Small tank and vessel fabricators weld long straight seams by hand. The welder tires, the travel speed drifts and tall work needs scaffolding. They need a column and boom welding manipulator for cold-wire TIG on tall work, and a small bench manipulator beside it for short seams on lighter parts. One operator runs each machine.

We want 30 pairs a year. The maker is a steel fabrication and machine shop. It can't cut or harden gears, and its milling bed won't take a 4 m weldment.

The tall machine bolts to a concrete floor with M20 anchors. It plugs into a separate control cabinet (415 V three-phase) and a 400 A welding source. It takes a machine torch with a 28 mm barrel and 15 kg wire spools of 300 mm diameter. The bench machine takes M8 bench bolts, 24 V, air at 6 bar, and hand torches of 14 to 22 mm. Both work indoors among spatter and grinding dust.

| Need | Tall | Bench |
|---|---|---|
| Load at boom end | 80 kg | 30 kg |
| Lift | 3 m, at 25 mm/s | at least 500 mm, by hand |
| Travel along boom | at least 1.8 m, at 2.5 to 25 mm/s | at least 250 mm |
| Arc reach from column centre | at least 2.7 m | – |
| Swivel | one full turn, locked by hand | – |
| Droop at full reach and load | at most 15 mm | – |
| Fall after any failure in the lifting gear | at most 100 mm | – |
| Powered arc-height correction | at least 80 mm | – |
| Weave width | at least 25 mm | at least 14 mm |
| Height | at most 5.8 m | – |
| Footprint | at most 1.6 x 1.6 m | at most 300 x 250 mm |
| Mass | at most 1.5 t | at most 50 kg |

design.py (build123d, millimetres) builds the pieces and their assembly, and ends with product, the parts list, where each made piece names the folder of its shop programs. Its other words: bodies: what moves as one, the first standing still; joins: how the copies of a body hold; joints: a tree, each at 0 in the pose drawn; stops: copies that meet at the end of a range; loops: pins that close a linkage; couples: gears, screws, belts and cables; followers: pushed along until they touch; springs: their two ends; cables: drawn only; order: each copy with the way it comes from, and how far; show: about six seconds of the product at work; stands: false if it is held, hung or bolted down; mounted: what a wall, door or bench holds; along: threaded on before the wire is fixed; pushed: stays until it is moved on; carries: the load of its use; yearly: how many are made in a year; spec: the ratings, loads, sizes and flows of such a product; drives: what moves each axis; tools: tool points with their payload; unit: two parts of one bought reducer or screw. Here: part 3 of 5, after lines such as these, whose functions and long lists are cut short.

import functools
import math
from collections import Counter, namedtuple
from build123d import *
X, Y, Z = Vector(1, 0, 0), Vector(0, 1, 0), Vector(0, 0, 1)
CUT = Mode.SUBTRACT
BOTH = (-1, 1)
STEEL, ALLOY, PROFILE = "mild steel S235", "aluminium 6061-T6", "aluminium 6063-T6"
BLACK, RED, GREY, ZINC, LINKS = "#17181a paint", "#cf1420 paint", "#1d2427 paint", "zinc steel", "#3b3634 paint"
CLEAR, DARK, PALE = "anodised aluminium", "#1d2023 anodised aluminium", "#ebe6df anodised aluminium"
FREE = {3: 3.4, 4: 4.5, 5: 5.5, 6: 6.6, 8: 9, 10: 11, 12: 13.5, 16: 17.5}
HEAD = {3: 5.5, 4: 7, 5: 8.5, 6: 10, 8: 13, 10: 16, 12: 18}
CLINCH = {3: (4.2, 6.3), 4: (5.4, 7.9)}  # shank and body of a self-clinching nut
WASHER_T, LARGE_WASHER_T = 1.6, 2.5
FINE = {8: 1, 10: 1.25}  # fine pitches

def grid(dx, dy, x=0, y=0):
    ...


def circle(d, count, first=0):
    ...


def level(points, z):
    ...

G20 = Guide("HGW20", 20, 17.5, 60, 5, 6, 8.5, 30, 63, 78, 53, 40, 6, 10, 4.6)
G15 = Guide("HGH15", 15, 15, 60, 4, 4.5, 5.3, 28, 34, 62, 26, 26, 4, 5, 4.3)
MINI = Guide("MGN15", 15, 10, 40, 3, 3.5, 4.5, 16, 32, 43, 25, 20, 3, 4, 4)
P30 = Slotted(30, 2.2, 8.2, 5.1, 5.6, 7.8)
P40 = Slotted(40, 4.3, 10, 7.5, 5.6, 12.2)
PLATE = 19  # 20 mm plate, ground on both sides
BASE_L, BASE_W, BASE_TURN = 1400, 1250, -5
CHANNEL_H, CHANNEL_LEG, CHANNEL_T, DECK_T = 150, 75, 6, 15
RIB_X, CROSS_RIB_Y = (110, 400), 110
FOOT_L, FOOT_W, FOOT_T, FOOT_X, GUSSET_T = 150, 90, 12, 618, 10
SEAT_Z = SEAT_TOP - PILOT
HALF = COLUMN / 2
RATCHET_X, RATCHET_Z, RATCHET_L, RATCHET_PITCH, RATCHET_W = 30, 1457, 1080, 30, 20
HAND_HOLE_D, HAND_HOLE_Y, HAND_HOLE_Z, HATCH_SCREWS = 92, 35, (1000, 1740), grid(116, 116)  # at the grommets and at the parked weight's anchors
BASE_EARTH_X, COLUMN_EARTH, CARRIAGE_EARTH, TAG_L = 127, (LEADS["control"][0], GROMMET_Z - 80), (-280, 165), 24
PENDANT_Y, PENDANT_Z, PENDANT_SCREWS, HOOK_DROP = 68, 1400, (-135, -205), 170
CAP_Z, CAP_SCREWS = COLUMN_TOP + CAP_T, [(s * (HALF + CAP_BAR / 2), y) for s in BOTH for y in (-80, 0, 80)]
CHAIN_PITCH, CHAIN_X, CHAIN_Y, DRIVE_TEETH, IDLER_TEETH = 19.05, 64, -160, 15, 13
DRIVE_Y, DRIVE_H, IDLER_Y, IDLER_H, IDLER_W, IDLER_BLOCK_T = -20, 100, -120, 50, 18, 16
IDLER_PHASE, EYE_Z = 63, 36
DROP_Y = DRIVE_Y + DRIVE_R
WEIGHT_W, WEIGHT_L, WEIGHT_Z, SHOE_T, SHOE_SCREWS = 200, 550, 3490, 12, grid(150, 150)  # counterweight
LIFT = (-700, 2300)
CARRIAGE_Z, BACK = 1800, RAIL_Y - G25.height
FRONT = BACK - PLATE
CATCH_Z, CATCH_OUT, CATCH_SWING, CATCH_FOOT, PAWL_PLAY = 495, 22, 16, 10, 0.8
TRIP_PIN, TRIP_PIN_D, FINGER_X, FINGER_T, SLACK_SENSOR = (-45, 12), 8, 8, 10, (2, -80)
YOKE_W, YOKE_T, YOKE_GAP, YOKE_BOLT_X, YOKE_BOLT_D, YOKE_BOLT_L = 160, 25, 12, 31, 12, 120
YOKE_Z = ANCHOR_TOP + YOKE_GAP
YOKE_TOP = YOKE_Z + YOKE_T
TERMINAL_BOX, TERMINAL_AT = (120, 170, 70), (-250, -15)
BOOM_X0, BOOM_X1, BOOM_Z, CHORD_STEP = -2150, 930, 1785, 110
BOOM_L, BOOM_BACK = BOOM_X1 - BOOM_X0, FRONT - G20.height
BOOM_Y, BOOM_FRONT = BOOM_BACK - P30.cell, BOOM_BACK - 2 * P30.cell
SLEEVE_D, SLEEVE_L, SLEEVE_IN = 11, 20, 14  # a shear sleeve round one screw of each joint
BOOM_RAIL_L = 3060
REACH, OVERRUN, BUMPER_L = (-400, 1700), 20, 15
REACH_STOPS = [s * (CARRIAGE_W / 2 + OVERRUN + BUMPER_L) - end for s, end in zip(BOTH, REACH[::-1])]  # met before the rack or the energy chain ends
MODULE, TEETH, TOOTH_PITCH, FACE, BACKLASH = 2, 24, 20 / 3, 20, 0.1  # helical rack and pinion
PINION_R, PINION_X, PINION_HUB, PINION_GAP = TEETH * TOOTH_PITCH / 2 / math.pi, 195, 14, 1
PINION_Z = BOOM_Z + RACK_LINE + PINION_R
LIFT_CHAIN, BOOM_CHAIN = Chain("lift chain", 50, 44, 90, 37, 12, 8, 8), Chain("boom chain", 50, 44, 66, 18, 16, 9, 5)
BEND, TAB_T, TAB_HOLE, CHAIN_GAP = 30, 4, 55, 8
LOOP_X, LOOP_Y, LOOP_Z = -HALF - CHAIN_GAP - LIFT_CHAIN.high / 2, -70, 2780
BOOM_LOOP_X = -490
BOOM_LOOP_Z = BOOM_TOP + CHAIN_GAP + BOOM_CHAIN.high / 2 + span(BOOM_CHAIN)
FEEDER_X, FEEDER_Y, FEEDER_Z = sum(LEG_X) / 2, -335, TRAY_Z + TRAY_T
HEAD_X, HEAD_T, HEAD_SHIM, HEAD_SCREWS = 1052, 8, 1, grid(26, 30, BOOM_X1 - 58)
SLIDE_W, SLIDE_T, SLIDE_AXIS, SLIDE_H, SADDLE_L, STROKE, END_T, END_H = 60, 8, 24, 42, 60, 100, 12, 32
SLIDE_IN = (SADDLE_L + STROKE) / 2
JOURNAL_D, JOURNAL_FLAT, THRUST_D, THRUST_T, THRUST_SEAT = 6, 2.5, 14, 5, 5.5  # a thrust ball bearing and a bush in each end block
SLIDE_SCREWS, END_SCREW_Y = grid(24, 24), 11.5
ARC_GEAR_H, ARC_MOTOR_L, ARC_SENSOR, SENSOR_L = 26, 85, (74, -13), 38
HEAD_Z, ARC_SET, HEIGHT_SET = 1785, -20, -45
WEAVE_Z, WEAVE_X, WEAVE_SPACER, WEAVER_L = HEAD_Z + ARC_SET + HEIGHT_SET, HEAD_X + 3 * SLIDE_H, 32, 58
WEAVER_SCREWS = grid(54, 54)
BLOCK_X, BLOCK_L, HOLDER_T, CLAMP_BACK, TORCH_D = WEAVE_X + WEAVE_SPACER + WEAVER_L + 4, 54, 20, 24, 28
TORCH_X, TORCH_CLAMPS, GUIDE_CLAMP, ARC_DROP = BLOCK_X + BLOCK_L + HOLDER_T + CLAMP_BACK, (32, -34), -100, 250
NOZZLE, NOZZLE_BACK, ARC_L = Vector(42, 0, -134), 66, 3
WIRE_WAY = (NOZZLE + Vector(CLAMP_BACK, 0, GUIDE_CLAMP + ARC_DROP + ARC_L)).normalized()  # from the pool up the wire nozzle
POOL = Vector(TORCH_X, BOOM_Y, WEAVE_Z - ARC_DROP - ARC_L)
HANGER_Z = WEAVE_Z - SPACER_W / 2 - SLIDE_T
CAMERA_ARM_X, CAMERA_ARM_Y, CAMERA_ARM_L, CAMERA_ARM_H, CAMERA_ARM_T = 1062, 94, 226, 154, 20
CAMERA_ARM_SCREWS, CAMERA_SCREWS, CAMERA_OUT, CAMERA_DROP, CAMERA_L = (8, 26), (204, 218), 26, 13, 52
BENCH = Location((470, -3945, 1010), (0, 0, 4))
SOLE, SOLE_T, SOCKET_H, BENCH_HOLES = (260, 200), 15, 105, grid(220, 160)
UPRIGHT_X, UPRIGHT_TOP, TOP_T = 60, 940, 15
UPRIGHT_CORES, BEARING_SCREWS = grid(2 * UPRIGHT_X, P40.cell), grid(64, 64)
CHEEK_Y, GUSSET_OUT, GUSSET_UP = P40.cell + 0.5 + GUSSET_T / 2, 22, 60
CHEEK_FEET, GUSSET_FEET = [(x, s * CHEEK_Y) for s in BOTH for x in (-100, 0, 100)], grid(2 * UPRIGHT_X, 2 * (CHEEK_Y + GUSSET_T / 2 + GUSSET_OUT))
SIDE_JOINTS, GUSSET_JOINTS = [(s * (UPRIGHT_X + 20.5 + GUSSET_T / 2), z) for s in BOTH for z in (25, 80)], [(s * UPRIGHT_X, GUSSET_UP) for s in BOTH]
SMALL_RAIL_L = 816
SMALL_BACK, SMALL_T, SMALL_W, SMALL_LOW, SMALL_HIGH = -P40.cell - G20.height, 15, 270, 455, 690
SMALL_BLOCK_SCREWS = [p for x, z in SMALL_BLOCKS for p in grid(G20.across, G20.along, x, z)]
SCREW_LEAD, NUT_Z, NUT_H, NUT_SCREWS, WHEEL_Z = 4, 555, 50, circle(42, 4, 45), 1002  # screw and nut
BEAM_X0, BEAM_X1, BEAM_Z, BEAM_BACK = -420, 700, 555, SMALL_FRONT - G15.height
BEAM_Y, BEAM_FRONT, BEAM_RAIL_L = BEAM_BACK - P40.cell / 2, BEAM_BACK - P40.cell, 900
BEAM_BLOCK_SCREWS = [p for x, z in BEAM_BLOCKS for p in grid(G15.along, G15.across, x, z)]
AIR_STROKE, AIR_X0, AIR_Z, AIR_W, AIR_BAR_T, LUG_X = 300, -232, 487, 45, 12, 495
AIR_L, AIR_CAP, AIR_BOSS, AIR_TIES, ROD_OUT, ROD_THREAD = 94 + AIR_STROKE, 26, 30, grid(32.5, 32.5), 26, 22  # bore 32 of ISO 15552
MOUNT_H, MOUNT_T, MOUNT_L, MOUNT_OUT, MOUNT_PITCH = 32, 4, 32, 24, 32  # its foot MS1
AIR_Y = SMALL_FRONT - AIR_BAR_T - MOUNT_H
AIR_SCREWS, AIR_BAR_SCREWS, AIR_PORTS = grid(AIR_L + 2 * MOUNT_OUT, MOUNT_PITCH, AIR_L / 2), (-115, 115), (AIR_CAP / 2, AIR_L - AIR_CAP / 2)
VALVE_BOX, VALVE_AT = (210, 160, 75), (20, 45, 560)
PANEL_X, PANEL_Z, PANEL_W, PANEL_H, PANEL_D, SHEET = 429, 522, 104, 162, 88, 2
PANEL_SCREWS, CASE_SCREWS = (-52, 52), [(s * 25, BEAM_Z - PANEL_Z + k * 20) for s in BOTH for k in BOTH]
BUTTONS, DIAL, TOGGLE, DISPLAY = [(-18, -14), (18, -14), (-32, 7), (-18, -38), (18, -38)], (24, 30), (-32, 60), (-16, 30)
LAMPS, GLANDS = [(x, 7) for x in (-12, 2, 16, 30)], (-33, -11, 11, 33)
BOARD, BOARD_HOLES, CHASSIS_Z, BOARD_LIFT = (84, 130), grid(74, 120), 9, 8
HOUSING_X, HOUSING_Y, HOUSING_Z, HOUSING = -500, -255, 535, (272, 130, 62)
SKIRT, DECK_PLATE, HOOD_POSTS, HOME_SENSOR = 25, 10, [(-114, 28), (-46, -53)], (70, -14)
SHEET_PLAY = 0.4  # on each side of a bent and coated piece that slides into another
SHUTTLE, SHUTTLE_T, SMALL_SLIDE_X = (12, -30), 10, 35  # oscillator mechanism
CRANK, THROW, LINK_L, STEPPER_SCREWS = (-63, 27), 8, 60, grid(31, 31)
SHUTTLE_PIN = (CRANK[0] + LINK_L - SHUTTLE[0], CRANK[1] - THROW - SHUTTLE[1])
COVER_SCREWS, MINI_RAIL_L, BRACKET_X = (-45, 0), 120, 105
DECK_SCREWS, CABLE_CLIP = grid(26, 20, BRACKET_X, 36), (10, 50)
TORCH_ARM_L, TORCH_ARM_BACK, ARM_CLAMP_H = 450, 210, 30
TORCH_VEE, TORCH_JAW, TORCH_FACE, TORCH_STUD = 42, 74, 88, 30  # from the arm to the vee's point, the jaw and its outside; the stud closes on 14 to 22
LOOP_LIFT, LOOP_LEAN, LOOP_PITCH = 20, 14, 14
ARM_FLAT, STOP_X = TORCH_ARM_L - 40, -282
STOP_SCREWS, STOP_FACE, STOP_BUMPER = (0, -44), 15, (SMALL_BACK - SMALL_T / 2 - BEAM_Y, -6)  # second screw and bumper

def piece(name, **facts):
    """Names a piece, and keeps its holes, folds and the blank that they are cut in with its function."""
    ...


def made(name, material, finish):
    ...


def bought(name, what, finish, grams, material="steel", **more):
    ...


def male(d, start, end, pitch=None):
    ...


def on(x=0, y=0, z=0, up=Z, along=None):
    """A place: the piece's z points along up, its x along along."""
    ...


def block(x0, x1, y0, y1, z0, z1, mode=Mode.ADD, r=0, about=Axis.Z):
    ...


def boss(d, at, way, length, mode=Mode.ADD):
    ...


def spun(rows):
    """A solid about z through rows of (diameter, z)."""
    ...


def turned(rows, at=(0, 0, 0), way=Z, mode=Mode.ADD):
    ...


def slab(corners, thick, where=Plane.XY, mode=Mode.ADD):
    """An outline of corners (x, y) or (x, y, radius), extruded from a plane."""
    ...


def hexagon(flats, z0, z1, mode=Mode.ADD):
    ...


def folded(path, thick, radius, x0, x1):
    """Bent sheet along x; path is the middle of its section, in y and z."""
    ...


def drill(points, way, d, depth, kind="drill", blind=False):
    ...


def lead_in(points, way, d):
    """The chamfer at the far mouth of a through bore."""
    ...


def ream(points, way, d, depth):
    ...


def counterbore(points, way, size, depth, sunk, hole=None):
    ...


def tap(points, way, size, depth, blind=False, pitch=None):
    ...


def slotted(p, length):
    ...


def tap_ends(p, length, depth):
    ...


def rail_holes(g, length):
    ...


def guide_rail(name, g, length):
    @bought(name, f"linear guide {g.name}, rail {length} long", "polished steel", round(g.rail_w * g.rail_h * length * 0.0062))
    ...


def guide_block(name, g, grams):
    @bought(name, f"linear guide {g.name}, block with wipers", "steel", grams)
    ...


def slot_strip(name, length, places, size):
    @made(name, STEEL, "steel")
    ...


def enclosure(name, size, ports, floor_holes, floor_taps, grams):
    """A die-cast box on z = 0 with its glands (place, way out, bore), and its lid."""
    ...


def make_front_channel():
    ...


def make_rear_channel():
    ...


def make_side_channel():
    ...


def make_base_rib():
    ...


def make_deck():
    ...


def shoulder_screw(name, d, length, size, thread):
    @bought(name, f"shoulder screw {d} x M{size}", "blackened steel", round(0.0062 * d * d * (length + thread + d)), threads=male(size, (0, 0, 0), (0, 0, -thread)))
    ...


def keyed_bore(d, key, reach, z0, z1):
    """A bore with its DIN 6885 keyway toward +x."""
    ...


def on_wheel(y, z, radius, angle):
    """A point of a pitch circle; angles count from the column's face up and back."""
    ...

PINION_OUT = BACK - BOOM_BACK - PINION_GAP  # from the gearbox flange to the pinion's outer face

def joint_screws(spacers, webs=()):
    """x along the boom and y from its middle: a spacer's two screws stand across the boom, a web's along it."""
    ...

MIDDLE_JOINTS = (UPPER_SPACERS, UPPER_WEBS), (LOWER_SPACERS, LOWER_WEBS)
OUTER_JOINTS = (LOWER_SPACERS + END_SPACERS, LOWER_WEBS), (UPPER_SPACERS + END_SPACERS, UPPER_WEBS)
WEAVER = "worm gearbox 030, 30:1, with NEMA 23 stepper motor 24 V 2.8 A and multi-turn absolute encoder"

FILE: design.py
@bought("Weaver gearbox", WEAVER, "aluminium", 900, "aluminium")
def make_weaver_gearbox():
    with BuildPart() as p:
        for z in (0, WEAVER_L - 10):
            block(-36, 36, -36, 40, z, z + 10, r=6)
        boss(62, (0, 0, 0), Z, WEAVER_L)
        block(-33, 33, -33, 40, 10, WEAVER_L - 10, r=4)
        block(-29, 29, 40, 52, 1, WEAVER_L)
        boss(30, (-40, 0, WEAVER_L / 2), X, 80)
        turned([(40.1, 19.95), (40.1, 38.05), (14.1, 38.05), (14.1, WEAVER_L)], mode=CUT)
        counterbore(level(WEAVER_SCREWS, WEAVER_L), -Z, 5, WEAVER_L, 7)
    return p.part


@bought("Weaver motor", WEAVER, BLACK, 1100)
def make_weaver_motor():
    with BuildPart() as p:
        block(-28.5, 28.5, 52, 138, 1, WEAVER_L, r=5, about=Axis.Y)
        block(-10, 10, 112, 132, WEAVER_L, WEAVER_L + 8)  # socket
    return p.part


@bought("Weaver shaft", WEAVER, "steel", 200)
def make_weaver_shaft():
    with BuildPart() as p:
        turned([(40, 20), (40, 38), (13.98, 38), (13.98, WEAVER_L + 43), (12, WEAVER_L + 44)])
        block(-8, -6, -7, 7, WEAVER_L + 8, WEAVER_L + 44, CUT)
    return p.part


HOLDER_SCREWS = (-17, 17)


@made("Weave block", ALLOY, DARK)
def make_weave_block():
    with BuildPart() as p:
        block(-22, 22, -63, 63, 0, BLOCK_L, r=4)
        ream([(0, 0, BLOCK_L)], -Z, 14, BLOCK_L)
        lead_in([(0, 0, 0)], Z, 14)
        tap([(0, y, BLOCK_L) for y in HOLDER_SCREWS], -Z, 6, 14, True)
        tap([(-22, 0, z) for z in (12, 30)], X, 6, 16)
    return p.part


@made("Torch holder", "phenolic laminate", "#5d6b52 plastic")
def make_torch_holder():
    """Insulates the torch from the machine."""
    with BuildPart() as p:
        block(-18, 18, -46, 44, 0, HOLDER_T)
        screws = [(0, y, HOLDER_T) for y in HOLDER_SCREWS]
        drill(screws, -Z, FREE[6], HOLDER_T)
        drill(screws, -Z, 13, 10, "flat", True)  # takes an ISO 7089 washer under each head
        counterbore([(s * 11, y, 0) for s in BOTH for y in TORCH_CLAMPS], Z, 4, HOLDER_T, 10)
    return p.part


@made("Torch clamp", ALLOY, CLEAR)
def make_torch_clamp():
    side = [(-CLAMP_BACK, 19, 2), (10, 19, 8), (18, 9), (29, 9, 2)]
    with BuildPart() as p:
        slab(side + [(x, -y, *r) for x, y, *r in side[::-1]], 12, Plane.XY.offset(-6))
        boss(TORCH_D, (0, 0, -6), Z, 12, CUT)
        block(0, 30, -1.75, 1.75, -6, 6, CUT)
        tap([(-CLAMP_BACK, s * 11, 0) for s in BOTH], X, 4, 8, True)
        drill([(23.5, -9, 0)], Y, FREE[4], 7.3, blind=True)
        tap([(23.5, 9, 0)], -Y, 4, 7.3)
    return p.part


TORCH = "water-cooled TIG machine torch 400 A, barrel 28"


@bought("Torch barrel", TORCH, "#e8e0d4 plastic", 450, "brass")
def make_torch_barrel():
    with BuildPart() as p:
        turned([(TORCH_D - 0.02, -128), (TORCH_D - 0.02, 105), (20, 112)])
    return p.part


@bought("Torch head", TORCH, "#c8352b plastic", 120, "silicone")
def make_torch_head():
    with BuildPart() as p:
        turned([(24, -194), (24, -128)])
    return p.part


@bought("Gas cup", TORCH, "#efb9ae plastic", 25, "ceramic")
def make_gas_cup():
    with BuildPart() as p:
        turned([(1, -ARC_DROP), (3.2, -246), (3.2, -242), (14, -242), (21, -226), (21, -206), (24, -206), (24, -194)])
    return p.part


@bought("Wire guide", "cold-wire guide with jointed arm and nozzle", "#e4d6bd paint", 180, "brass")
def make_wire_guide():
    """Its foot lies on x = 0."""
    with BuildPart() as p:
        block(0, 6, -17, 17, -8, 8)
        slab([(0, -6), (10, -6), (14, -62), (48, -76), (48, NOZZLE.Z - 8), (36, NOZZLE.Z - 8), (36, -90), (2, -76)], 10, Plane.XZ.offset(-5))
        for x, z in ((9, -68), (40, -84)):
            boss(20, (x, -14, z), Y, 28)
        turned([(3, -50), (8, -34), (8, NOZZLE_BACK)], NOZZLE, WIRE_WAY)
        drill([(6, s * 11, 0) for s in BOTH], -X, FREE[4], 6)
    return p.part


@made("Camera arm", ALLOY, DARK)
def make_camera_arm():
    post, bar, middle = 34, 18, CAMERA_ARM_T / 2
    with BuildPart() as p:
        slab([(0, 0), (CAMERA_ARM_L, 0, 2), (CAMERA_ARM_L, bar, 2), (140, bar), (post, 124), (post, CAMERA_ARM_H), (0, CAMERA_ARM_H)], CAMERA_ARM_T)
        slab([(28, bar, 3), (112, bar, 3), (28, 102, 3)], CAMERA_ARM_T, mode=CUT)
        tap([(x, CAMERA_ARM_H, middle) for x in CAMERA_ARM_SCREWS], -Y, 5, 11, True)
        drill([(x, bar, middle) for x in CAMERA_SCREWS], -Y, FREE[4], bar)
    return p.part


CAMERA_AT = Vector(CAMERA_ARM_X + CAMERA_ARM_L + CAMERA_OUT, BOOM_Y + CAMERA_ARM_Y, HANGER_Z - CAMERA_ARM_H - CAMERA_DROP)
CAMERA_WAY = (POOL - CAMERA_AT).normalized()


@bought("Seam camera", "water-cooled weld camera 24 V 3 W with quartz shield window, on a ball foot", BLACK, 110, "aluminium")
def make_seam_camera():
    """It looks down at the pool from 90 away."""
    screws = [x - CAMERA_ARM_L - CAMERA_OUT for x in CAMERA_SCREWS]
    with BuildPart() as p:
        block(screws[0] - 6, -6, -10, 6, CAMERA_DROP - 8, CAMERA_DROP, r=3)
        turned([(22, -CAMERA_L / 2), (26, 2 - CAMERA_L / 2), (26, CAMERA_L / 2 - 10), (20, CAMERA_L / 2)], way=CAMERA_WAY)
        boss(15, CAMERA_WAY * CAMERA_L / 2, -CAMERA_WAY, 3, CUT)
        tap([(x, 0, CAMERA_DROP) for x in screws], -Z, 4, 8)
    return p.part


# ---------------------------------------------------------------- compact machine

@made("Sole plate", ALLOY, DARK)
def make_sole_plate():
    with BuildPart() as p:
        block(-SOLE[0] / 2, SOLE[0] / 2, -SOLE[1] / 2, SOLE[1] / 2, 0, SOLE_T, r=4)
        drill(level(BENCH_HOLES, SOLE_T), -Z, FREE[8], SOLE_T)  # for M8 bench bolts
        drill([(0, 0, SOLE_T)], -Z, 22, SOLE_T)
        drill([(0, 0, SOLE_T)], -Z, 27.98, 8, "seat", True)  # 28 M7 for bearing 6001
        counterbore(level(UPRIGHT_CORES, 0), Z, 8, SOLE_T, 9)
        counterbore(level(CHEEK_FEET + GUSSET_FEET, 0), Z, 5, SOLE_T, 6)
    return p.part


@made("Socket cheek", ALLOY, DARK)
def make_socket_cheek():
    with BuildPart() as p:
        slab([(-124, 0), (124, 0), (96, SOCKET_H, 4), (-96, SOCKET_H, 4)], GUSSET_T)
        tap([(x, 0, GUSSET_T / 2) for x, y in CHEEK_FEET if y > 0], Y, 5, 12, True)
        counterbore(level(SIDE_JOINTS, GUSSET_T), -Z, 5, GUSSET_T, 5)
        counterbore(level(GUSSET_JOINTS, 0), Z, 5, GUSSET_T, 5)
    return p.part


@made("Socket side", ALLOY, DARK)
def make_socket_side():
    with BuildPart() as p:
        block(-P40.cell - 0.5, P40.cell + 0.5, 0, SOCKET_H, 0, GUSSET_T)
        for s in BOTH:
            tap([(s * (P40.cell + 0.5), z, GUSSET_T / 2) for x, z in SIDE_JOINTS if x > 0], -X * s, 5, 12, True)
    return p.part


@made("Socket gusset", ALLOY, DARK)
def make_socket_gusset():
    with BuildPart() as p:
        slab([(8, 0), (40, 0), (10, 98), (0, 98), (0, 8)], GUSSET_T)
        tap([(GUSSET_OUT, 0, GUSSET_T / 2)], Y, 5, 12, True)
        tap([(0, GUSSET_UP, GUSSET_T / 2)], X, 5, 12, True)
    return p.part


@made("Upright", PROFILE, RED)
def make_upright():
    with BuildPart() as p:
        slotted(P40, UPRIGHT_TOP - SOLE_T)
        tap_ends(P40, UPRIGHT_TOP - SOLE_T, 22)
    return p.part


@made("Beam", PROFILE, RED)
def make_beam():
    with BuildPart() as p:
        slotted(P40, BEAM_X1 - BEAM_X0)
        tap_ends(P40, BEAM_X1 - BEAM_X0, 22)
    return p.part


SMALL_RAIL_SCREWS, BEAM_RAIL_SCREWS = rail_holes(G20, SMALL_RAIL_L), rail_holes(G15, BEAM_RAIL_L)
make_upright_rail, make_beam_rail = guide_rail("Upright rail", G20, SMALL_RAIL_L), guide_rail("Beam rail", G15, BEAM_RAIL_L)
make_upright_strip = slot_strip("Upright strip", SMALL_RAIL_L, SMALL_RAIL_SCREWS, 5)
make_beam_strip = slot_strip("Beam strip", BEAM_RAIL_L, BEAM_RAIL_SCREWS, 4)
make_block_15 = guide_block("Guide block 15", G15, 180)
make_shuttle_rail, make_shuttle_block = guide_rail("Shuttle rail", MINI, MINI_RAIL_L), guide_block("Shuttle block", MINI, 60)


@made("Top plate", ALLOY, DARK)
def make_top_plate():
    with BuildPart() as p:
        block(-105, 105, -80, 62, 0, TOP_T, r=4)
        drill([(0, 0, TOP_T)], -Z, 22, TOP_T)
        counterbore(level(UPRIGHT_CORES, TOP_T), -Z, 8, TOP_T, 9)
        tap(level(BEARING_SCREWS, TOP_T), -Z, 10, TOP_T)
    return p.part


@piece("Foot bearing outer ring", bought="BEARING 6001")
def make_foot_bearing_outer():
    with BuildPart() as p:
        add(spun([(17.2, 0), (27.4, 0), (28, 0.3), (28, 7.7), (27.4, 8), (17.2, 8)]))
    return p.part


@piece("Foot bearing inner ring", bought="BEARING 6001")
def make_foot_bearing_inner():
    with BuildPart() as p:
        add(spun([(12, 0), (17.1, 0), (17.1, 8), (12, 8)]))
    return p.part


@bought("Flange bearing", "flanged bearing UCF203", GREY, 500, "cast iron")
def make_flange_bearing():
    with BuildPart() as p:
        block(-43, 43, -43, 43, 0, 12, r=11)
        turned([(68, 12), (62, 26), (50, 28)])
        turned([(29.1, 0), (29.1, 11), (35.1, 15), (29.1, 19), (29.1, 28)], mode=CUT)
        drill(level(BEARING_SCREWS, 12), -Z, 12, 12)
    return p.part


@bought("Flange bearing ring", "flanged bearing UCF203", "steel", 100)
def make_flange_bearing_ring():
    with BuildPart() as p:
        add(spun([(17, 3), (29, 3), (29, 11), (35, 15), (29, 19), (29, 38), (17, 38)]))
        tap([(14.5, 0, 33)], -X, 5, 6.5)
    return p.part


LIFT_SCREW = "lead screw Tr20 x 4 with turned ends and flanged bronze nut"


@bought("Lift screw", LIFT_SCREW, "steel", 2100)
def make_lift_screw():
    with BuildPart() as p:
        turned([(11, 7), (12.01, 7.5), (12.01, SOLE_T), (16, SOLE_T), (16, 25), (20, 27), (20, 930), (16.98, 932), (16.98, WHEEL_Z), (13.98, WHEEL_Z), (13.98, WHEEL_Z + 38)])
        block(0, 8, -2.49, 2.49, WHEEL_Z + 4, WHEEL_Z + 34)
    return p.part

@bought("Lift nut", LIFT_SCREW, "bronze", 250, "phosphor bronze")
def make_lift_nut():
    with BuildPart() as p:
        add(spun([(20.1, -10), (54, -10), (54, 0), (29.96, 0), (29.96, 34), (20.1, 34)]))
        drill(level(NUT_SCREWS, 0), -Z, FREE[5], 10)
    return p.part


VALVE_BOX_SCREWS = grid(36, 28)


@made("Nut block", ALLOY, DARK)
def make_nut_block():
    with BuildPart() as p:
        block(-28, 28, SMALL_BACK, VALVE_AT[1], 0, NUT_H)
        drill([(0, 0, 0)], Z, 22, NUT_H)
        drill([(0, 0, 0)], Z, 30, 35, "seat", True)
        tap(level(NUT_SCREWS, 0), Z, 5, 12, True)
        tap([(s * 15, SMALL_BACK, NUT_H / 2) for s in BOTH], Y, 8, 22, True)
        tap([(x, VALVE_AT[1], NUT_H / 2 + z) for x, z in VALVE_BOX_SCREWS], -Y, 5, 13, True)
    return p.part


@bought("Handwheel", "three-spoke handwheel DIN 950, 180, bore 14 with keyway", RED, 650, "aluminium")
def make_handwheel():
    with BuildPart() as p:
        with BuildSketch(Plane.YZ):
            with Locations((78, 55)):
                RectangleRounded(26, 26, 11)
        revolve(axis=Axis.Z)
        turned([(42, 0), (50, 40), (44, 48)])
        for angle in (0, 120, 240):
            slab([(15, 28), (76, 48), (76, 63), (15, 45)], 16, Plane.XZ.rotated((0, 0, angle)).offset(-8))
        boss(18, (78, 0, 62), Z, 8)
        keyed_bore(14, 5, 9.3, 0, 48)
        tap([(78, 0, 70)], -Z, 8, 16)
        tap([(23, 0, 14)], -X, 5, 14)
    return p.part


@bought("Wheel handle", "revolving handle DIN 98, 22 x M8", "black plastic", 70, "bakelite", threads=male(8, (0, 0, 0), (0, 0, -12)))
def make_wheel_handle():
    with BuildPart() as p:
        turned([(8, -12), (8, 0), (13, 0), (13, 10), (17, 12), (22, 50), (21, 66), (14, 72)])
    return p.part


@made("Small carriage", ALLOY, DARK)
def make_small_carriage():
    def at(points, z):
        return [(x, y - BEAM_Z, z) for x, y in points]
    with BuildPart() as p:
        block(-SMALL_W / 2, SMALL_W / 2, SMALL_LOW - BEAM_Z, SMALL_HIGH - BEAM_Z, 0, SMALL_T, r=4)
        counterbore(at(SMALL_BLOCK_SCREWS, SMALL_T), -Z, 6, SMALL_T, 7)
        counterbore(at([(s * 15, NUT_Z) for s in BOTH], SMALL_T), -Z, 8, SMALL_T, 9)
        tap(at([(x, AIR_Z) for x in AIR_BAR_SCREWS], SMALL_T), -Z, 8, SMALL_T)
        counterbore(at(BEAM_BLOCK_SCREWS, 0), Z, 4, SMALL_T, 5)
    return p.part


@made("Cylinder bar", ALLOY, DARK)
def make_cylinder_bar():
    with BuildPart() as p:
        block(-MOUNT_L, AIR_L + MOUNT_L, -23, 23, 0, AIR_BAR_T, r=2)
        drill([(x - AIR_X0, 0, AIR_BAR_T) for x in AIR_BAR_SCREWS], -Z, FREE[8], AIR_BAR_T)
        tap(level(AIR_SCREWS, AIR_BAR_T), -Z, 6, AIR_BAR_T)
    return p.part


CYLINDER = f"double-acting air cylinder ISO 15552, 32 x {AIR_STROKE}, cushioned, G1/8 ports with throttle elbows"
ROD_END = AIR_L + ROD_OUT + AIR_STROKE + ROD_THREAD


@bought("Air cylinder", CYLINDER, "aluminium", 1150, "aluminium")
def make_air_cylinder():
    """Its axis is x; z points away from its bar."""
    half = AIR_W / 2
    with BuildPart() as p:
        block(0, AIR_L, 1.5 - half, half - 1.5, 1.5 - half, half - 1.5, r=7, about=Axis.X)
        for y in (-8, 8):
            block(AIR_CAP, AIR_L - AIR_CAP, y - 2.5, y + 2.5, half - 4, half, CUT)  # switch grooves
        for x in (0, AIR_L - AIR_CAP):
            block(x, x + AIR_CAP, -half, half, -half, half, r=3, about=Axis.X)
        boss(AIR_BOSS, (-4, 0, 0), X, AIR_L + 20)
        boss(32, (AIR_CAP, 0, 0), X, AIR_L - 2 * AIR_CAP, CUT)
        boss(12.05, (AIR_L - AIR_CAP, 0, 0), X, AIR_CAP + ROD_OUT, CUT)
        for x in AIR_PORTS:
            boss(15, (x, -half, 0), -Y, 20)
        for x, way in ((0, X), (AIR_L, -X)):
            tap([(x, y, z) for y, z in AIR_TIES], way, 6, 16)
    return p.part


@bought("Piston rod", CYLINDER, "chrome", 420, threads=male(10, (ROD_END - ROD_THREAD, 0, 0), (ROD_END, 0, 0), FINE[10]))
def make_piston_rod():
    front, neck = AIR_L - AIR_CAP, ROD_END - ROD_THREAD
    with BuildPart() as p:
        turned([(31.9, AIR_CAP + AIR_STROKE), (31.9, front), (12, front), (12, neck), (10, neck), (10, ROD_END)], way=X)
    return p.part


MOUNT_TIES = [(y, z) for y, z in AIR_TIES if z < 0]


@bought("Cylinder foot", "foot mounting MS1 of ISO 15552, bore 32", "blackened steel", 70)
def make_cylinder_foot():
    with BuildPart() as p:
        slab([(0, -6), (0, -MOUNT_H, 5), (MOUNT_L, -MOUNT_H), (MOUNT_L, MOUNT_T - MOUNT_H), (MOUNT_T, MOUNT_T - MOUNT_H, 1), (MOUNT_T, -6)], AIR_W, Plane.XZ.offset(-AIR_W / 2))
        boss(AIR_BOSS + 0.2, (0, 0, 0), X, MOUNT_T, CUT)
        drill([(0, y, z) for y, z in MOUNT_TIES], X, FREE[6], MOUNT_T)
        drill([(MOUNT_OUT, s * MOUNT_PITCH / 2, -MOUNT_H) for s in BOTH], Z, 7, MOUNT_T)
    return p.part


LUG_SCREWS = (32, 54)


@made("Rod lug", STEEL, BLACK)
def make_rod_lug():
    """y runs along the beam; z = 0 is the beam's underside."""
    with BuildPart() as p:
        folded([(66, -2.5), (2.5, -2.5), (2.5, -52)], 5, 5, -20, 20)
        boss(FREE[10], (BEAM_Y - AIR_Y, 0, AIR_Z - BEAM_Z + P40.cell), Y, 5, CUT)
        for y in LUG_SCREWS:
            boss(FREE[6], (0, y, 0), -Z, 5, CUT)
    return p.part


@made("Stroke stop", ALLOY, DARK)
def make_stroke_stop():
    """Set along the beam's top slot and locked by two screws, it shortens the return stroke; its lips keep it square."""
    back, (y, z) = STOP_SCREWS[1] - 12, STOP_BUMPER
    with BuildPart() as p:
        block(back, STOP_FACE, -27, y + 11, -4, 5, r=2)
        block(STOP_FACE - 20, STOP_FACE, y - 11, y + 11, z - 11, 0, r=2)
        block(back, STOP_FACE, -P40.cell / 2 - 0.3, P40.cell / 2 + 0.3, -4, 0, CUT)
        drill([(x, 0, 0) for x in STOP_SCREWS], Z, FREE[8], 5)
        tap([(STOP_FACE, y, z)], -X, 6, 9, True)
    return p.part


VALVE_PORTS = [((x, -80, 40), -Y, 8.5) for x in (60, 80)] + [((x, 80, 40), Y, 8.5) for x in (-70, 0, 80)]  # the middle one vents the exhaust
VALVE_FLOOR = [(x - VALVE_AT[0], VALVE_AT[2] - NUT_Z + z) for x, z in VALVE_BOX_SCREWS]
VALVE_X, VENT_X = 26, 70
VALVE_TAPS = [(x, s * 20) for x in (VALVE_X, VENT_X) for s in BOTH] + [(-85, 0), (-55, 0)]
make_valve_box, make_valve_lid = enclosure("Valve box", VALVE_BOX, VALVE_PORTS, VALVE_FLOOR, VALVE_TAPS, 850)


@bought("Air valve", "5/3 solenoid valve G1/8, closed centre, two coils 24 V 3 W, with silencers", "aluminium", 190, "aluminium")
def make_air_valve():
    """The beam runs only while a coil is on, and stays where it is let go."""
    with BuildPart() as p:
        block(VALVE_X - 12, VALVE_X + 12, -30, 30, 0, 26)
        for s in BOTH:
            block(VALVE_X - 11, VALVE_X + 11, s * 30, s * 62, 0, 42, r=3)
        drill(level(VALVE_TAPS[:2], 26), -Z, FREE[4], 26)
    return p.part


@bought("Vent valve", "twin 3/2 solenoid valve G1/8, direct acting, 24 V 3 W, with silencers", "aluminium", 150, "aluminium")
def make_vent_valve():
    """Lies in both cylinder lines. Without its 24 V it shuts them off from the air valve and vents both ends of the cylinder."""
    with BuildPart() as p:
        block(VENT_X - 18, VENT_X + 18, -28, 28, 0, 26)
        block(VENT_X - 12, VENT_X + 16, 28, 58, 0, 42, r=3)
        for s in BOTH:
            block(VENT_X + s * 4, VENT_X + s * 16, -34, -20, 26, 42, r=3)
        drill(level(VALVE_TAPS[2:4], 26), -Z, FREE[4], 26)
    return p.part


@bought("Air regulator", "pressure regulator G1/8, 6 bar", "black plastic", 140, "aluminium")
def make_air_regulator():
    with BuildPart() as p:
        block(-91, -49, -20, 20, 0, 26, r=3)
        block(-78, -62, -20, 26, 26, 44, r=3)
        boss(26, (-70, -20, 22), -Y, 40)
        drill(level(VALVE_TAPS[4:], 26), -Z, FREE[4], 26)
    return p.part


# The controller's pieces share one frame: z = 0 on the beam's face, y up.
INSIDE_W, INSIDE_H = PANEL_W - 2 * SHEET, PANEL_H - 2 * SHEET
TRAY_W = INSIDE_W - 2 * SHEET_PLAY
SIDE_SCREWS = [(y, z) for y in PANEL_SCREWS for z in (CHASSIS_Z + 14, PANEL_D - 16)]


@made("Controller shell", "steel DC01", GREY)
def make_controller_shell():
    y, w, brim = (PANEL_H - SHEET) / 2, INSIDE_W / 2, PANEL_D + 26
    with BuildPart() as p:
        folded([(-y, brim), (-y, 1), (y, 1), (y, brim)], SHEET, SHEET, -w, w)
        with BuildSketch(Plane.XZ):
            with BuildLine():
                Polyline((-w, brim - 11), (-w, 0), (w, 0), (w, brim - 11))
                ThreePointArc((w, brim - 11), (0, brim - 1), (-w, brim - 11))
            make_face()
        extrude(amount=PANEL_H, both=True, mode=Mode.INTERSECT)
        for x, v in CASE_SCREWS:
            boss(FREE[6], (x, v, 0), Z, SHEET, CUT)
        for x in GLANDS:
            boss(12.2, (x, -PANEL_H / 2, 56), Y, SHEET, CUT)
    return p.part


@made("Controller side", "steel DC01", GREY)
def make_controller_side():
    side = [(PANEL_H / 2, 0, 4), (PANEL_H / 2, PANEL_D + 15), (INSIDE_H / 2, PANEL_D + 15), (PANEL_H / 2 - 20, PANEL_D + 1, 25)]
    with BuildPart() as p:
        slab(side + [(-x, *rest) for x, *rest in side[::-1]], SHEET)
        for y, z in SIDE_SCREWS:
            boss(FREE[4], (y, z, 0), Z, SHEET, CUT)
    return p.part


def tray(z, leg, half):
    """A channel between the controller's sides; its x is the controller's y."""
    w = (TRAY_W - SHEET) / 2
    folded([(-w, z + leg), (-w, z), (w, z), (w, z + leg)], SHEET, SHEET, -half, half)


def tray_holes(z):
    for x in PANEL_SCREWS:
        boss(CLINCH[4][0], (x, -INSIDE_W / 2, z), Y, INSIDE_W, CUT)


@made("Controller panel", "steel DC01", GREY)
def make_controller_panel():
    with BuildPart() as p:
        tray(PANEL_D - 1, -23, INSIDE_H / 2 - 0.5)
        for (x, y), d in [*[(at, 12.2) for at in (*BUTTONS, DIAL)], *[(at, 6) for at in LAMPS]]:
            boss(d, (y, -x, PANEL_D), -Z, SHEET, CUT)
        block(TOGGLE[1] - 9.6, TOGGLE[1] + 9.6, -TOGGLE[0] - 6.45, -TOGGLE[0] + 6.45, PANEL_D - SHEET, PANEL_D, CUT)
        block(DISPLAY[1] - 8, DISPLAY[1] + 8, -DISPLAY[0] - 15, -DISPLAY[0] + 15, PANEL_D - SHEET, PANEL_D, CUT)
        for s in BOTH:
            boss(CLINCH[3][0], (DISPLAY[1], s * 20 - DISPLAY[0], PANEL_D), -Z, SHEET, CUT)
        tray_holes(SIDE_SCREWS[1][1])
    return p.part


@made("Board chassis", "steel DC01", ZINC)
def make_board_chassis():
    with BuildPart() as p:
        tray(CHASSIS_Z - 1, 23, 68)
        for x, y in BOARD_HOLES:
            boss(CLINCH[3][0], (y, x, CHASSIS_Z), -Z, SHEET, CUT)
        tray_holes(SIDE_SCREWS[0][1])
    return p.part


@made("Controller board", "FR4", "green plastic")
def make_controller_board():
    with BuildPart() as p:
        block(-BOARD[0] / 2, BOARD[0] / 2, -BOARD[1] / 2, BOARD[1] / 2, 0, 1.6)
        drill(level(BOARD_HOLES, 1.6), -Z, 3.2, 1.6)
    return p.part


def hexagon_spacer(name, size, length, stud, grams):
    @bought(name, f"hexagon spacer M{size} x {length}, male and female", "brass", grams, "brass", threads=male(size, (0, 0, 0), (0, 0, -stud)))
    def make_spacer():
        with BuildPart() as p:
            hexagon(HEAD[size], 0, length)
            boss(size, (0, 0, 0), -Z, stud)
            tap([(0, 0, length)], -Z, size, 2 * size)
        return p.part
    return make_spacer


make_board_spacer = hexagon_spacer("Board spacer", 3, BOARD_LIFT, 4, 2)
make_hood_post = hexagon_spacer("Hood post", 4, HOUSING[2] - SHEET - DECK_PLATE, 8, 17)


def panel_part(name, what, finish, front, bore=0):
    @bought(name, what, finish, 12, "PA6", threads=male(12, (0, 0, 0), (0, 0, -9), 1))
    def make_panel_part():
        with BuildPart() as p:
            turned([*([] if bore else [(10, -18), (10, -9)]), (12, -9), (12, 0), *front])
            if bore:
                boss(bore, (0, 0, -9), Z, 40, CUT)
        return p.part
    return make_panel_part


BEZEL, POTENTIOMETER = [(17, 0), (16, 2.5), (11, 2.5), (10, 5)], "potentiometer 10 k with knob and cap"
make_jog_button = panel_part("Jog button", "push button 12 mm, 24 V 1 A, white", "#d5d8d8 plastic", BEZEL)
make_start_button = panel_part("Start button", "push button 12 mm, 24 V 1 A, green", "#14946a plastic", BEZEL)
make_stop_button = panel_part("Stop button", "latching stop button 12 mm, 24 V 3 A, normally closed", "red plastic", BEZEL)
make_dial = panel_part("Dial", POTENTIOMETER, "black plastic", [(24, 0), (24, 3), (17, 4), (15, 19)])
make_gland = panel_part("Cable gland", "cable gland M12 x 1", "black plastic", [(17, 0), (17, 4), (14, 4), (16, 7), (16, 15), (11, 19)], 6.5)


@bought("Panel nut", "panel nut M12 x 1", ZINC, 2, threads=[{"male": False, "d": 12, "pitch": 1, "from": [0, 0, 0], "to": [0, 0, 3]}])
def make_panel_nut():
    with BuildPart() as p:
        hexagon(15, 0, 3)
        boss(12, (0, 0, 0), Z, 3, CUT)
    return p.part


@bought("Dial cap", POTENTIOMETER, "#c8202c plastic", 0.3, "PA6")
def make_dial_cap():
    with BuildPart() as p:
        turned([(14, 19), (14, 20), (12, 21)])
    return p.part


@bought("Power switch", "snap-in rocker switch 21 x 15, 24 V 3 A", "#8a1626 plastic", 5, "PA6")
def make_power_switch():
    with BuildPart() as p:
        block(-7.5, 7.5, -10.5, 10.5, 0, 2, r=1)
        side = [(9.5, 0), (9.5, -SHEET - 0.1), (10, -SHEET - 0.1), (9.5, -9), (9.5, -18)]
        slab(side + [(-y, z) for y, z in side[::-1]], 12.7, Plane.YZ.offset(-6.35))
        slab([(-8, 2), (8, 2), (8, 5), (0, 3), (-8, 3)], 10, Plane.YZ.offset(-5))
    return p.part


@bought("Lamp", "snap-in indicator LED 6 mm, 5 V 10 mA", "#d5d8d8 plastic", 1, "PC")
def make_lamp():
    with BuildPart() as p:
        turned([(5, -10), (6.8, -SHEET - 0.1), (5.9, -SHEET - 0.1), (5.9, 0), (8, 0), (7, 1.5), (3, 3)])
    return p.part


@bought("Display", "four-digit LED display module 5 V 0.3 W", "#5a0a28 plastic", 15, "PC")
def make_display():
    with BuildPart() as p:
        block(-24, 24, -11, 11, 0, 3, r=2)
        block(-14.7, 14.7, -7.7, 7.7, -12, 0)
        drill([(s * 20, 0, 3) for s in BOTH], -Z, FREE[3], 3)
    return p.part


# The oscillator's pieces share one frame: z = 0 under its deck, in the middle of the housing.
HOOD_R = 14


@made("Oscillator deck", ALLOY, DARK)
def make_oscillator_deck():
    w, d = (size / 2 - SHEET - SHEET_PLAY for size in HOUSING[:2])
    with BuildPart() as p:
        block(-w, w, -d, d, 0, DECK_PLATE, r=4)
        drill([(*CRANK, 0)], Z, 22.2, DECK_PLATE)  # spigot of a NEMA 17 motor
        drill([(CRANK[0] + LINK_L, CRANK[1] - THROW, 0)], Z, 12, DECK_PLATE)  # way in for the link pin
        counterbore([(CRANK[0] + x, CRANK[1] + y, 0) for x, y in STEPPER_SCREWS], Z, 3, DECK_PLATE, 4)
        tap([(SHUTTLE[0] - MINI_RAIL_L / 2 + x, SHUTTLE[1], 0) for x in rail_holes(MINI, MINI_RAIL_L)], Z, 3, DECK_PLATE)
        tap(level(DECK_SCREWS, 0), Z, 5, DECK_PLATE)
        tap(level([CABLE_CLIP, *HOOD_POSTS], 0), Z, 4, DECK_PLATE)
        tap([(*HOME_SENSOR, 0)], Z, 8, DECK_PLATE, pitch=FINE[8])
        for s in BOTH:
            tap([(s * w, y, DECK_PLATE / 2) for y in COVER_SCREWS], -X * s, 4, 8, True)
    return p.part


@bought("Cord grip", "screw-down cord grip for two cables", "black plastic", 5, "PA6")
def make_cord_grip():
    with BuildPart() as p:
        block(-17, 17, -5, 5, 0, 17, r=2)
        for s, d in zip(BOTH, (5, 3.5)):
            boss(d, (s * CABLE_CLIP[0], -5, 10), Y, 10, CUT)
        drill([(0, 0, 17)], -Z, FREE[4], 17)
    return p.part


@made("Oscillator hood", "steel DC01", GREY)
def make_oscillator_hood():
    w, d, top = (HOUSING[0] - SHEET) / 2, HOUSING[1] / 2 - SHEET, HOUSING[2] - 1
    with BuildPart() as p:
        folded([(-w, -SKIRT), (-w, top), (w, top), (w, -SKIRT)], SHEET, HOOD_R - SHEET, -d, d)
        for x in COVER_SCREWS:
            boss(FREE[4], (x, -HOUSING[0], DECK_PLATE / 2), Y, 2 * HOUSING[0], CUT)
        for x, y in HOOD_POSTS:
            boss(FREE[4], (y, -x, HOUSING[2]), -Z, SHEET, CUT)
    return p.part


def hood_wall(bottom):
    w = HOUSING[0] / 2
    slab([(-w, bottom), (w, bottom), (w, HOUSING[2], HOOD_R), (-w, HOUSING[2], HOOD_R)], SHEET)


@made("Hood front", "steel DC01", GREY)
def make_hood_front():
    with BuildPart() as p:
        hood_wall(-SKIRT)
    return p.part


@made("Hood back", "steel DC01", GREY)
def make_hood_back():
    with BuildPart() as p:
        hood_wall(0.5)
        block(-2 * CABLE_CLIP[0] - 6, 6, -10, 26, 0, SHEET, CUT, 5)  # way for the cables of motor and sensor
    return p.part


BRACKET_T, BRACKET_SCREWS = 8, (-13, 13)


@made("Oscillator bracket", STEEL, BLACK)
def make_oscillator_bracket():
    back = BEAM_FRONT - HOUSING_Y
    with BuildPart() as p:
        folded([(back - BRACKET_T / 2, HOUSING[2]), (back - BRACKET_T / 2, -BRACKET_T / 2), (14, -BRACKET_T / 2)], BRACKET_T, 10, BRACKET_X - 25, BRACKET_X + 25)
        for x in BRACKET_SCREWS:
            boss(FREE[8], (BRACKET_X + x, back, BEAM_Z + 20 - HOUSING_Z), -Y, BRACKET_T, CUT)
        drill(level(DECK_SCREWS, -BRACKET_T), Z, FREE[5], BRACKET_T)
    return p.part


STEPPER = "NEMA 17 stepper motor 24 V 1.2 A, 0.45 N m"


@bought("Oscillator motor", STEPPER, BLACK, 240)
def make_oscillator_motor():
    with BuildPart() as p:
        block(-21, 21, -21, 21, 0, 40, r=4)
        boss(22, (0, 0, 0), -Z, 2)
        block(21, 27, -8, 8, 6, 16)  # socket
        turned([(5.1, -2), (5.1, 7.95), (22.1, 7.95), (22.1, 32.05)], mode=CUT)
        tap(level(STEPPER_SCREWS, 0), Z, 3, 6)
    return p.part


@bought("Oscillator rotor", STEPPER, "steel", 70)
def make_oscillator_rotor():
    with BuildPart() as p:
        turned([(4.98, -20), (4.98, 8), (22, 8), (22, 32)])
        block(-3, 3, 2, 3, -20, -6, CUT)
    return p.part


@made("Crank", ALLOY, CLEAR)
def make_crank():
    with BuildPart() as p:
        block(-8, 8, -14, 9, 0, 9, r=4)
        ream([(0, 0, 9)], -Z, 5, 9)
        tap([(0, -THROW, 9)], -Z, 5, 9)
        tap([(0, 9, 4.5)], -Y, 4, 7.5)
    return p.part


@made("Link rod", "brass C360", "brass")
def make_link_rod():
    with BuildPart() as p:
        with BuildSketch():
            SlotCenterToCenter(LINK_L, 14)
        extrude(amount=5)
        ream([(s * LINK_L / 2, 0, 5) for s in BOTH], -Z, 6, 5)
    return p.part


make_link_pin = shoulder_screw("Link pin", 6, 5.7, 5, 7)


@made("Shuttle", ALLOY, DARK)
def make_shuttle():
    with BuildPart() as p:
        slab([(-25, -22, 3), (58, -22, 3), (58, 22, 3), (-5, 22, 8), (-5, 59, 6), (-25, 59, 6)], SHUTTLE_T)
        counterbore(level(grid(MINI.along, MINI.across), 0), Z, 3, SHUTTLE_T, 3.2)
        tap([(SMALL_SLIDE_X + x, y, 0) for x, y in SLIDE_SCREWS] + [(*SHUTTLE_PIN, 0)], Z, 5, SHUTTLE_T)
    return p.part


@made("Arm clamp", ALLOY, DARK)
def make_arm_clamp():
    with BuildPart() as p:
        block(-25, 25, -19, 19, 0, ARM_CLAMP_H)
        counterbore(level(SLIDE_SCREWS, ARM_CLAMP_H), -Z, 5, ARM_CLAMP_H, 7)
        ream([(25, 0, 14)], -X, 12, 50)
        tap([(0, 0, ARM_CLAMP_H)], -Z, 6, 11)
    return p.part


@made("Torch arm", "alloy steel 42CrMo4", ZINC)
def make_torch_arm():
    with BuildPart() as p:
        boss(12, (0, 0, 0), X, TORCH_ARM_L)
        with BuildSketch(Plane.XY.offset(5)):
            SlotCenterToCenter(2 * ARM_FLAT, 10)  # the set screws bear on this flat
        extrude(amount=1, mode=CUT)
        tap([(TORCH_ARM_L, 0, 0)], -X, 8, 16, True)
    return p.part


@made("Torch block", ALLOY, DARK)
def make_torch_block():
    """Slides on the arm. A hand torch of 14 to 22 is laid in from the side, and the torch screw presses it into the vee."""
    seat = [(-21, -TORCH_VEE - 9), (-9, -TORCH_VEE - 9), (0, -TORCH_VEE, 6.5), (12, -TORCH_VEE - 12, 6.5), (12, -TORCH_JAW, 6.5), (-21, -TORCH_JAW)]
    with BuildPart() as p:
        block(-20, 20, -TORCH_FACE, 16, -16, 34, r=4)
        slab(seat, 50, Plane.XY.offset(-16), CUT)
        ream([(20, 0, 0)], -X, 12, 40)
        tap([(0, 0, -16)], Z, 6, 11)
        tap([(0, -TORCH_FACE, 0)], Y, 8, TORCH_FACE - TORCH_JAW)
        tap([(x, -TORCH_FACE, LOOP_LIFT + z) for x, z in circle(LOOP_PITCH, 2, LOOP_LEAN)], Y, 4, 9, True)
    return p.part


@made("Cable loop", "stainless steel 304", "blackened steel")
def make_cable_loop():
    """A slotted stay above the torch screw, to which the torch's hose is tied."""
    with BuildPart() as p:
        block(-15, 15, -8, 91, 0, 3, r=7)
        block(-10.5, 10.5, 8, 86.5, 0, 3, CUT, 4)
        for x, y in circle(LOOP_PITCH, 2):
            boss(FREE[4], (x, y, 0), Z, 3, CUT)
    return p.part


# ---------------------------------------------------------------- fitting

PIECES, BODIES, JOINS, COUNT = {}, {"base": []}, [], Counter()


class Stage:
    """A stage of the assembly: it places copies, and notes their body, their joins and the way they come in."""

    def __init__(self, body, frame=Location()):
        self.body, self.frame, self.steps = body, frame, []

    def way(self, way):
        return list((self.frame * Pos(way)).position - self.frame.position)

    def point(self, *at):
        return list((self.frame * Pos(*at)).position)

    def put(self, make, *places, way=None, travel=80, body=None, together=False, how=None, aside=None, **joins):
        """Without a way, copies come in along their own z; aside gives each place the level move that comes before that.

        together: in one step with the part of the same unit before it.
        """
        part, copies, names = make(), [], []
        tapped = [{"male": False, "d": h.d, "pitch": h.pitch, "from": list(h.at), "to": list(h.at + h.way * h.depth)} for h in make.holes if h.kind == "tap"]
        PIECES[make.title] = {**make.facts, **({"threads": make.facts.get("threads", []) + tapped} if tapped else {})}
        for k, place in enumerate(places or [Location()]):
            COUNT[make.title] += 1
            name = f"{make.title}-{COUNT[make.title]}"
            BODIES.setdefault(body or self.body, []).append(name)
            JOINS.extend([name, other if isinstance(other, str) else other[k], kind] for kind, other in joins.items())
            start = [round(v, 6) for v in self.way(Plane(place).z_dir if way is None else way)]
            if together or names and self.steps[-1].get("from") == start:
                self.steps[-1]["put"].append(name)
            elif aside:
                self.steps.append({"put": [name], "path": [[travel * v for v in start], self.way(aside(place.position))]})
            else:
                self.steps.append({"put": [name], **(how or {"from": start, "travel": travel})})
            names.append(name)
            copies.append(self.frame * place * part)
        return copies

    def group(self, name, way, travel, *more):
        """This stage built aside, and brought in as one."""
        return [{"group": name, "steps": self.steps + [step for steps in more for step in steps]}, {"put": ["@" + name], "from": self.way(way), "travel": travel}]


def each(points, up=Z, frame=Location(), along=None):
    return [frame * on(*p, up, along) for p in points]


def upright(points, y, z=0):
    """Points (x, height) on a face across y."""
    return [(x, y, z + v) for x, v in points]


def between(places, x0, x1):
    return [place for place in places if x0 < place.position.X < x1]


def pivots(c, origin):
    """An energy chain's pivots from its fixed end, each turned along the link that follows."""
    places = [origin]
    for k in range(1, c.before + 5 + c.after + 1):
        places.append(places[-1] * Pos(c.pitch, 0, 0) * Rot(0, bent(c, k), 0))
    return places


def bent(c, pivot, links_rolled=0):
    return BEND * (0 <= pivot + links_rolled - c.before < 6)


Run = namedtuple("Run", "chain places hinges fixed moving")


def chain_run(c, origin, stroke, fixed, moving):
    first, last = c.before - math.ceil(stroke[1] / 2 / c.pitch), c.before + 5 + math.ceil(-stroke[0] / 2 / c.pitch)
    start = c.before - c.working
    hinges = [*range(first, start, c.straight), *range(start, c.before + 7), last]
    return Run(c, pivots(c, origin), hinges, fixed, moving)


def link_body(run, k):
    """The body of the link that ends at pivot k."""
    passed = [h for h in run.hinges if h < k]
    return run.fixed if not passed else run.moving if passed == run.hinges else f"{run.chain.name} link {passed[-1] + 1}"


LIFT_RUN = chain_run(LIFT_CHAIN, Pos(LOOP_X, LOOP_Y, LOOP_Z) * Rot(0, 90, 0), LIFT, "column", "carriage")
BOOM_RUN = chain_run(BOOM_CHAIN, Pos(BOOM_LOOP_X, BOOM_Y, BOOM_LOOP_Z) * Rot(0, 0, 180), REACH, "carriage", "boom")
OPENED = {"in_place": "opened"}  # the links of an energy chain snap into each other

SEAT = Pos(0, 0, SEAT_Z)
EARTHS = on(BASE_EARTH_X, BASE_W / 2, CHANNEL_H / 2, Y, -X), on(*upright([COLUMN_EARTH], HALF)[0], Y, Z), on(*upright([CARRIAGE_EARTH], BACK, CARRIAGE_Z)[0], Y, -Z)
DRIVE = Pos(0, DRIVE_Y, CAP_Z + DRIVE_H)
IDLERS = Pos(0, IDLER_Y, CAP_Z + IDLER_H)
WEIGHT_ENDS = [on(0, 0, WEIGHT_Z + WEIGHT_L), on(0, 0, WEIGHT_Z, -Z)]
CATCH = Pos(0, FRONT - CATCH_OUT, CARRIAGE_Z + CATCH_Z)
PAWL = CATCH * Rot(-CATCH_SWING, 0, 0)
YOKE_BOLTS = [Pos(s * YOKE_BOLT_X, CHAIN_Y, CARRIAGE_Z + YOKE_Z) for s in BOTH]
SPRING_SEATS = [place * Pos(0, 0, LARGE_WASHER_T - YOKE_BOLT_L) for place in YOKE_BOLTS]
CHAIN_ENDS = [Pos(s * CHAIN_X, CHAIN_Y, CARRIAGE_Z + YOKE_TOP) for s in BOTH], [Pos(s * CHAIN_X, DROP_Y, WEIGHT_Z + WEIGHT_L) for s in BOTH]
CHAIN_EYES = [[end * Pos(0, 0, EYE_Z) for end in ends] for ends in CHAIN_ENDS]
SLACK_AT = CATCH * on(RATCHET_X + PLATE / 2 + 1, *SLACK_SENSOR, X)
IDLER_GAP = Vector(0, *tuple(on_wheel(0, 0, 1, IDLER_PHASE))[:2])
HOLSTER = on(-HALF, PENDANT_Y, PENDANT_Z, -X, Z)
HATCHES = [on(-HALF, HAND_HOLE_Y, z, -X) for z in HAND_HOLE_Z]
TERMINALS = on(TERMINAL_AT[0], BACK, CARRIAGE_Z + TERMINAL_AT[1], Y)
BOOM_GEARBOX = on(PINION_X, BACK, PINION_Z, -Y)
PINION = BOOM_GEARBOX * Pos(0, 0, PINION_OUT - FACE / 2)
BOOM_RAIL_X = BOOM_X0 + (BOOM_L - BOOM_RAIL_L) / 2
BOOM_ENDS = [on(BOOM_X0, BOOM_Y, BOOM_Z, -X), on(BOOM_X1, BOOM_Y, BOOM_Z, X)]
CHORD_SEAT, SLEEVE_SEAT = P30.cell / 2 - P30.deep, P30.cell / 2 - SLEEVE_IN
OUTER_SLEEVE = CHORD_STEP - SLEEVE_SEAT - SLEEVE_L
MIDDLE_PLATES, OUTER_PLATES = ([on(x, BOOM_Y + y, BOOM_Z + s * (step + CHORD_SEAT), Z * s) for s, row in zip(BOTH, joints) for x, y in joint_screws(*row)]
                               for step, joints in ((0, MIDDLE_JOINTS), (CHORD_STEP, OUTER_JOINTS)))
BOOM_STOPS = [on(x, BOOM_BACK, BOOM_Z, Y, X * s) for s, x in zip(BOTH, REACH_STOPS)]
FEEDER_AT = Pos(FEEDER_X, FEEDER_Y, FEEDER_Z)
WEAVER_AT = on(WEAVE_X + WEAVE_SPACER, BOOM_Y, WEAVE_Z, X)
HOLDER = on(BLOCK_X + BLOCK_L, BOOM_Y, WEAVE_Z, X)
TORCH_AT = Pos(TORCH_X, BOOM_Y, WEAVE_Z)
CLAMPS = [TORCH_AT * Pos(0, 0, z) for z in TORCH_CLAMPS] + [TORCH_AT * Pos(0, 0, GUIDE_CLAMP) * Rot(0, 180, 0)]
HANGER = Pos(WEAVE_X, BOOM_Y, HANGER_Z)
CAMERA_ARM = on(CAMERA_ARM_X, BOOM_Y + CAMERA_ARM_Y + CAMERA_ARM_T / 2, HANGER_Z - CAMERA_ARM_H, -Y)
AIR = on(AIR_X0, AIR_Y, AIR_Z, -Y)
AIR_ENDS = AIR * Rot(0, 0, 180), AIR * Pos(AIR_L, 0, 0)
STROKE_STOP = Pos(STOP_X, BEAM_Y, BEAM_Z + P40.cell)
VALVES = on(*VALVE_AT, Y)
WHEEL = Rot(0, 0, -50)
PANEL = on(PANEL_X, BEAM_FRONT, PANEL_Z, -Y)
OSCILLATOR = Pos(HOUSING_X, HOUSING_Y, HOUSING_Z)
SHUTTLE_AT = Pos(*SHUTTLE, -MINI.height - SHUTTLE_T)
SMALL_SLIDE = OSCILLATOR * SHUTTLE_AT * on(SMALL_SLIDE_X, 0, 0, -Z)
TORCH_ARM = OSCILLATOR * SHUTTLE_AT * Pos(SMALL_SLIDE_X + TORCH_ARM_BACK - TORCH_ARM_L, 0, -SLIDE_H - 14)
HOSE_LOOP = TORCH_ARM * on(20, -TORCH_FACE, LOOP_LIFT, -Y) * Rot(0, 0, LOOP_LEAN)
CRANK_PIN = (CRANK[0], CRANK[1] - THROW)

frame, base = Stage("base", Rot(0, 0, BASE_TURN)), Stage("base", Rot(0, 0, BASE_TURN))
mast, mast_fixing, clamps, fittings = Stage("column"), Stage("column"), Stage("base", base.frame), Stage("column")
weight, top, idlers, idler_fixing, hoist, hoist_fixing = Stage("counterweight"), Stage("column"), Stage("column"), Stage("column"), Stage("lift shaft"), Stage("column")
shaft, sprockets, chains = Stage("lift shaft"), Stage("lift shaft"), Stage("column")
yoke, trip = Stage("yoke"), Stage("yoke")
carriage, boom, boom_drive, boom_fittings, feeder, feeder_fixing = Stage("carriage"), Stage("boom"), Stage("pinion"), Stage("boom"), Stage("boom"), Stage("boom")
carriage_fittings, lift_links, lift_pins, boom_links, boom_pins, chain_fixing = (Stage("carriage") for _ in range(6))
weaver, torch, torch_fixing, hanger, hanger_fixing = Stage("cross saddle"), Stage("torch"), Stage("torch"), Stage("cross saddle"), Stage("cross saddle")
stand, stand_top, rider, beam, beam_fittings = Stage("base", BENCH), Stage("handwheel", BENCH), Stage("small carriage", BENCH), Stage("beam", BENCH), Stage("beam", BENCH)
cylinder_bed, cylinder, pneumatics = (Stage("small carriage", BENCH) for _ in range(3))
holder = Stage("torch saddle", BENCH)
case, case_fixing, chassis, chassis_fixing, panel, panel_fixing = (Stage("beam", BENCH * PANEL) for _ in range(6))
oscillator, oscillator_fixing, hood, hood_fixing = (Stage("beam", BENCH * OSCILLATOR) for _ in range(4))

class Slide:
    """One of the four screw slides: its joint, the bodies, its place and where its saddle stands."""

    def __init__(self, name, fixed, moving, place, at):
        self.name, self.fixed, self.moving, self.screw, self.place, self.at = name, fixed, moving, name + " screw", place, at
        self.bed, self.saddle, self.ends, self.fixing = Stage(fixed, place), Stage(moving, place), Stage(fixed, place), Stage(fixed, place)
        self.rods, self.blocks = Stage(fixed, place), [Stage(fixed, place) for _ in BOTH]

    def order(self):
        """Each end block takes its bush on the press, lying on its inner face, and then goes onto the rods and the journal."""
        bushed = [stage.group(f"{self.name} end {k}", X * e, 80) for k, (stage, e) in enumerate(zip(self.blocks, BOTH), 1)]
        return self.bed.steps + self.saddle.group(self.name, Z, 80, self.rods.steps, *bushed, self.ends.steps) + self.fixing.steps


def along_screw(x, y=0, way=1):
    return on(x, y, SLIDE_AXIS, X * way, Y * way)


def end_blocks(s):
    k = SLIDES.index(s)
    return [f"Slide end-{2 * k - 2 + e}" if k else f"Bright slide end-{e}" for e in (1, 2)]


SLIDES = arc, height, cross, small = (
    Slide("arc height", "boom", "arc saddle", on(HEAD_X, BOOM_Y, HEAD_Z, X, Z), ARC_SET),
    Slide("torch height", "arc saddle", "height saddle", on(HEAD_X + SLIDE_H, BOOM_Y, HEAD_Z + ARC_SET, X, Z), HEIGHT_SET),
    Slide("torch cross", "height saddle", "cross saddle", on(HEAD_X + 2 * SLIDE_H, BOOM_Y, WEAVE_Z, X, -Y), 0),
    Slide("compact torch", "shuttle", "torch saddle", BENCH * SMALL_SLIDE, 0))
HAND_SLIDES = SLIDES[1:]
SLIDE_ENDS = [along_screw(s * SLIDE_IN, 0, s) for s in BOTH]
THRUST_SEATS = [end * Pos(0, 0, THRUST_SEAT) for end in SLIDE_ENDS]
ARC_SENSOR_AT = on(*ARC_SENSOR, SLIDE_T, -Z)
HOME_SENSOR_AT = Pos(*HOME_SENSOR, 1 - MINI.height)

if __name__ == "__main__":
    assembly = Compound(children=[
        *frame.put(make_deck, Pos(0, 0, CHANNEL_H)),  # Deck
        *frame.put(make_front_channel, on(0, -BASE_W / 2, CHANNEL_H / 2, Y), way=-Z, travel=200, weld="Deck-1"),  # Front channel
        *frame.put(make_rear_channel, on(0, BASE_W / 2, CHANNEL_H / 2, -Y), way=-Z, travel=200, weld="Deck-1"),  # Rear channel
        *frame.put(make_side_channel, *[on(s * BASE_L / 2, 0, CHANNEL_H / 2, -X * s) for s in BOTH], way=-Z, travel=200, weld="Deck-1"),  # Side channel
        *frame.put(make_base_rib, *[on(s * x, 0, CHANNEL_H / 2, X * s) for s in BOTH for x in RIB_X], way=-Z, travel=200, weld="Deck-1"),  # Base rib
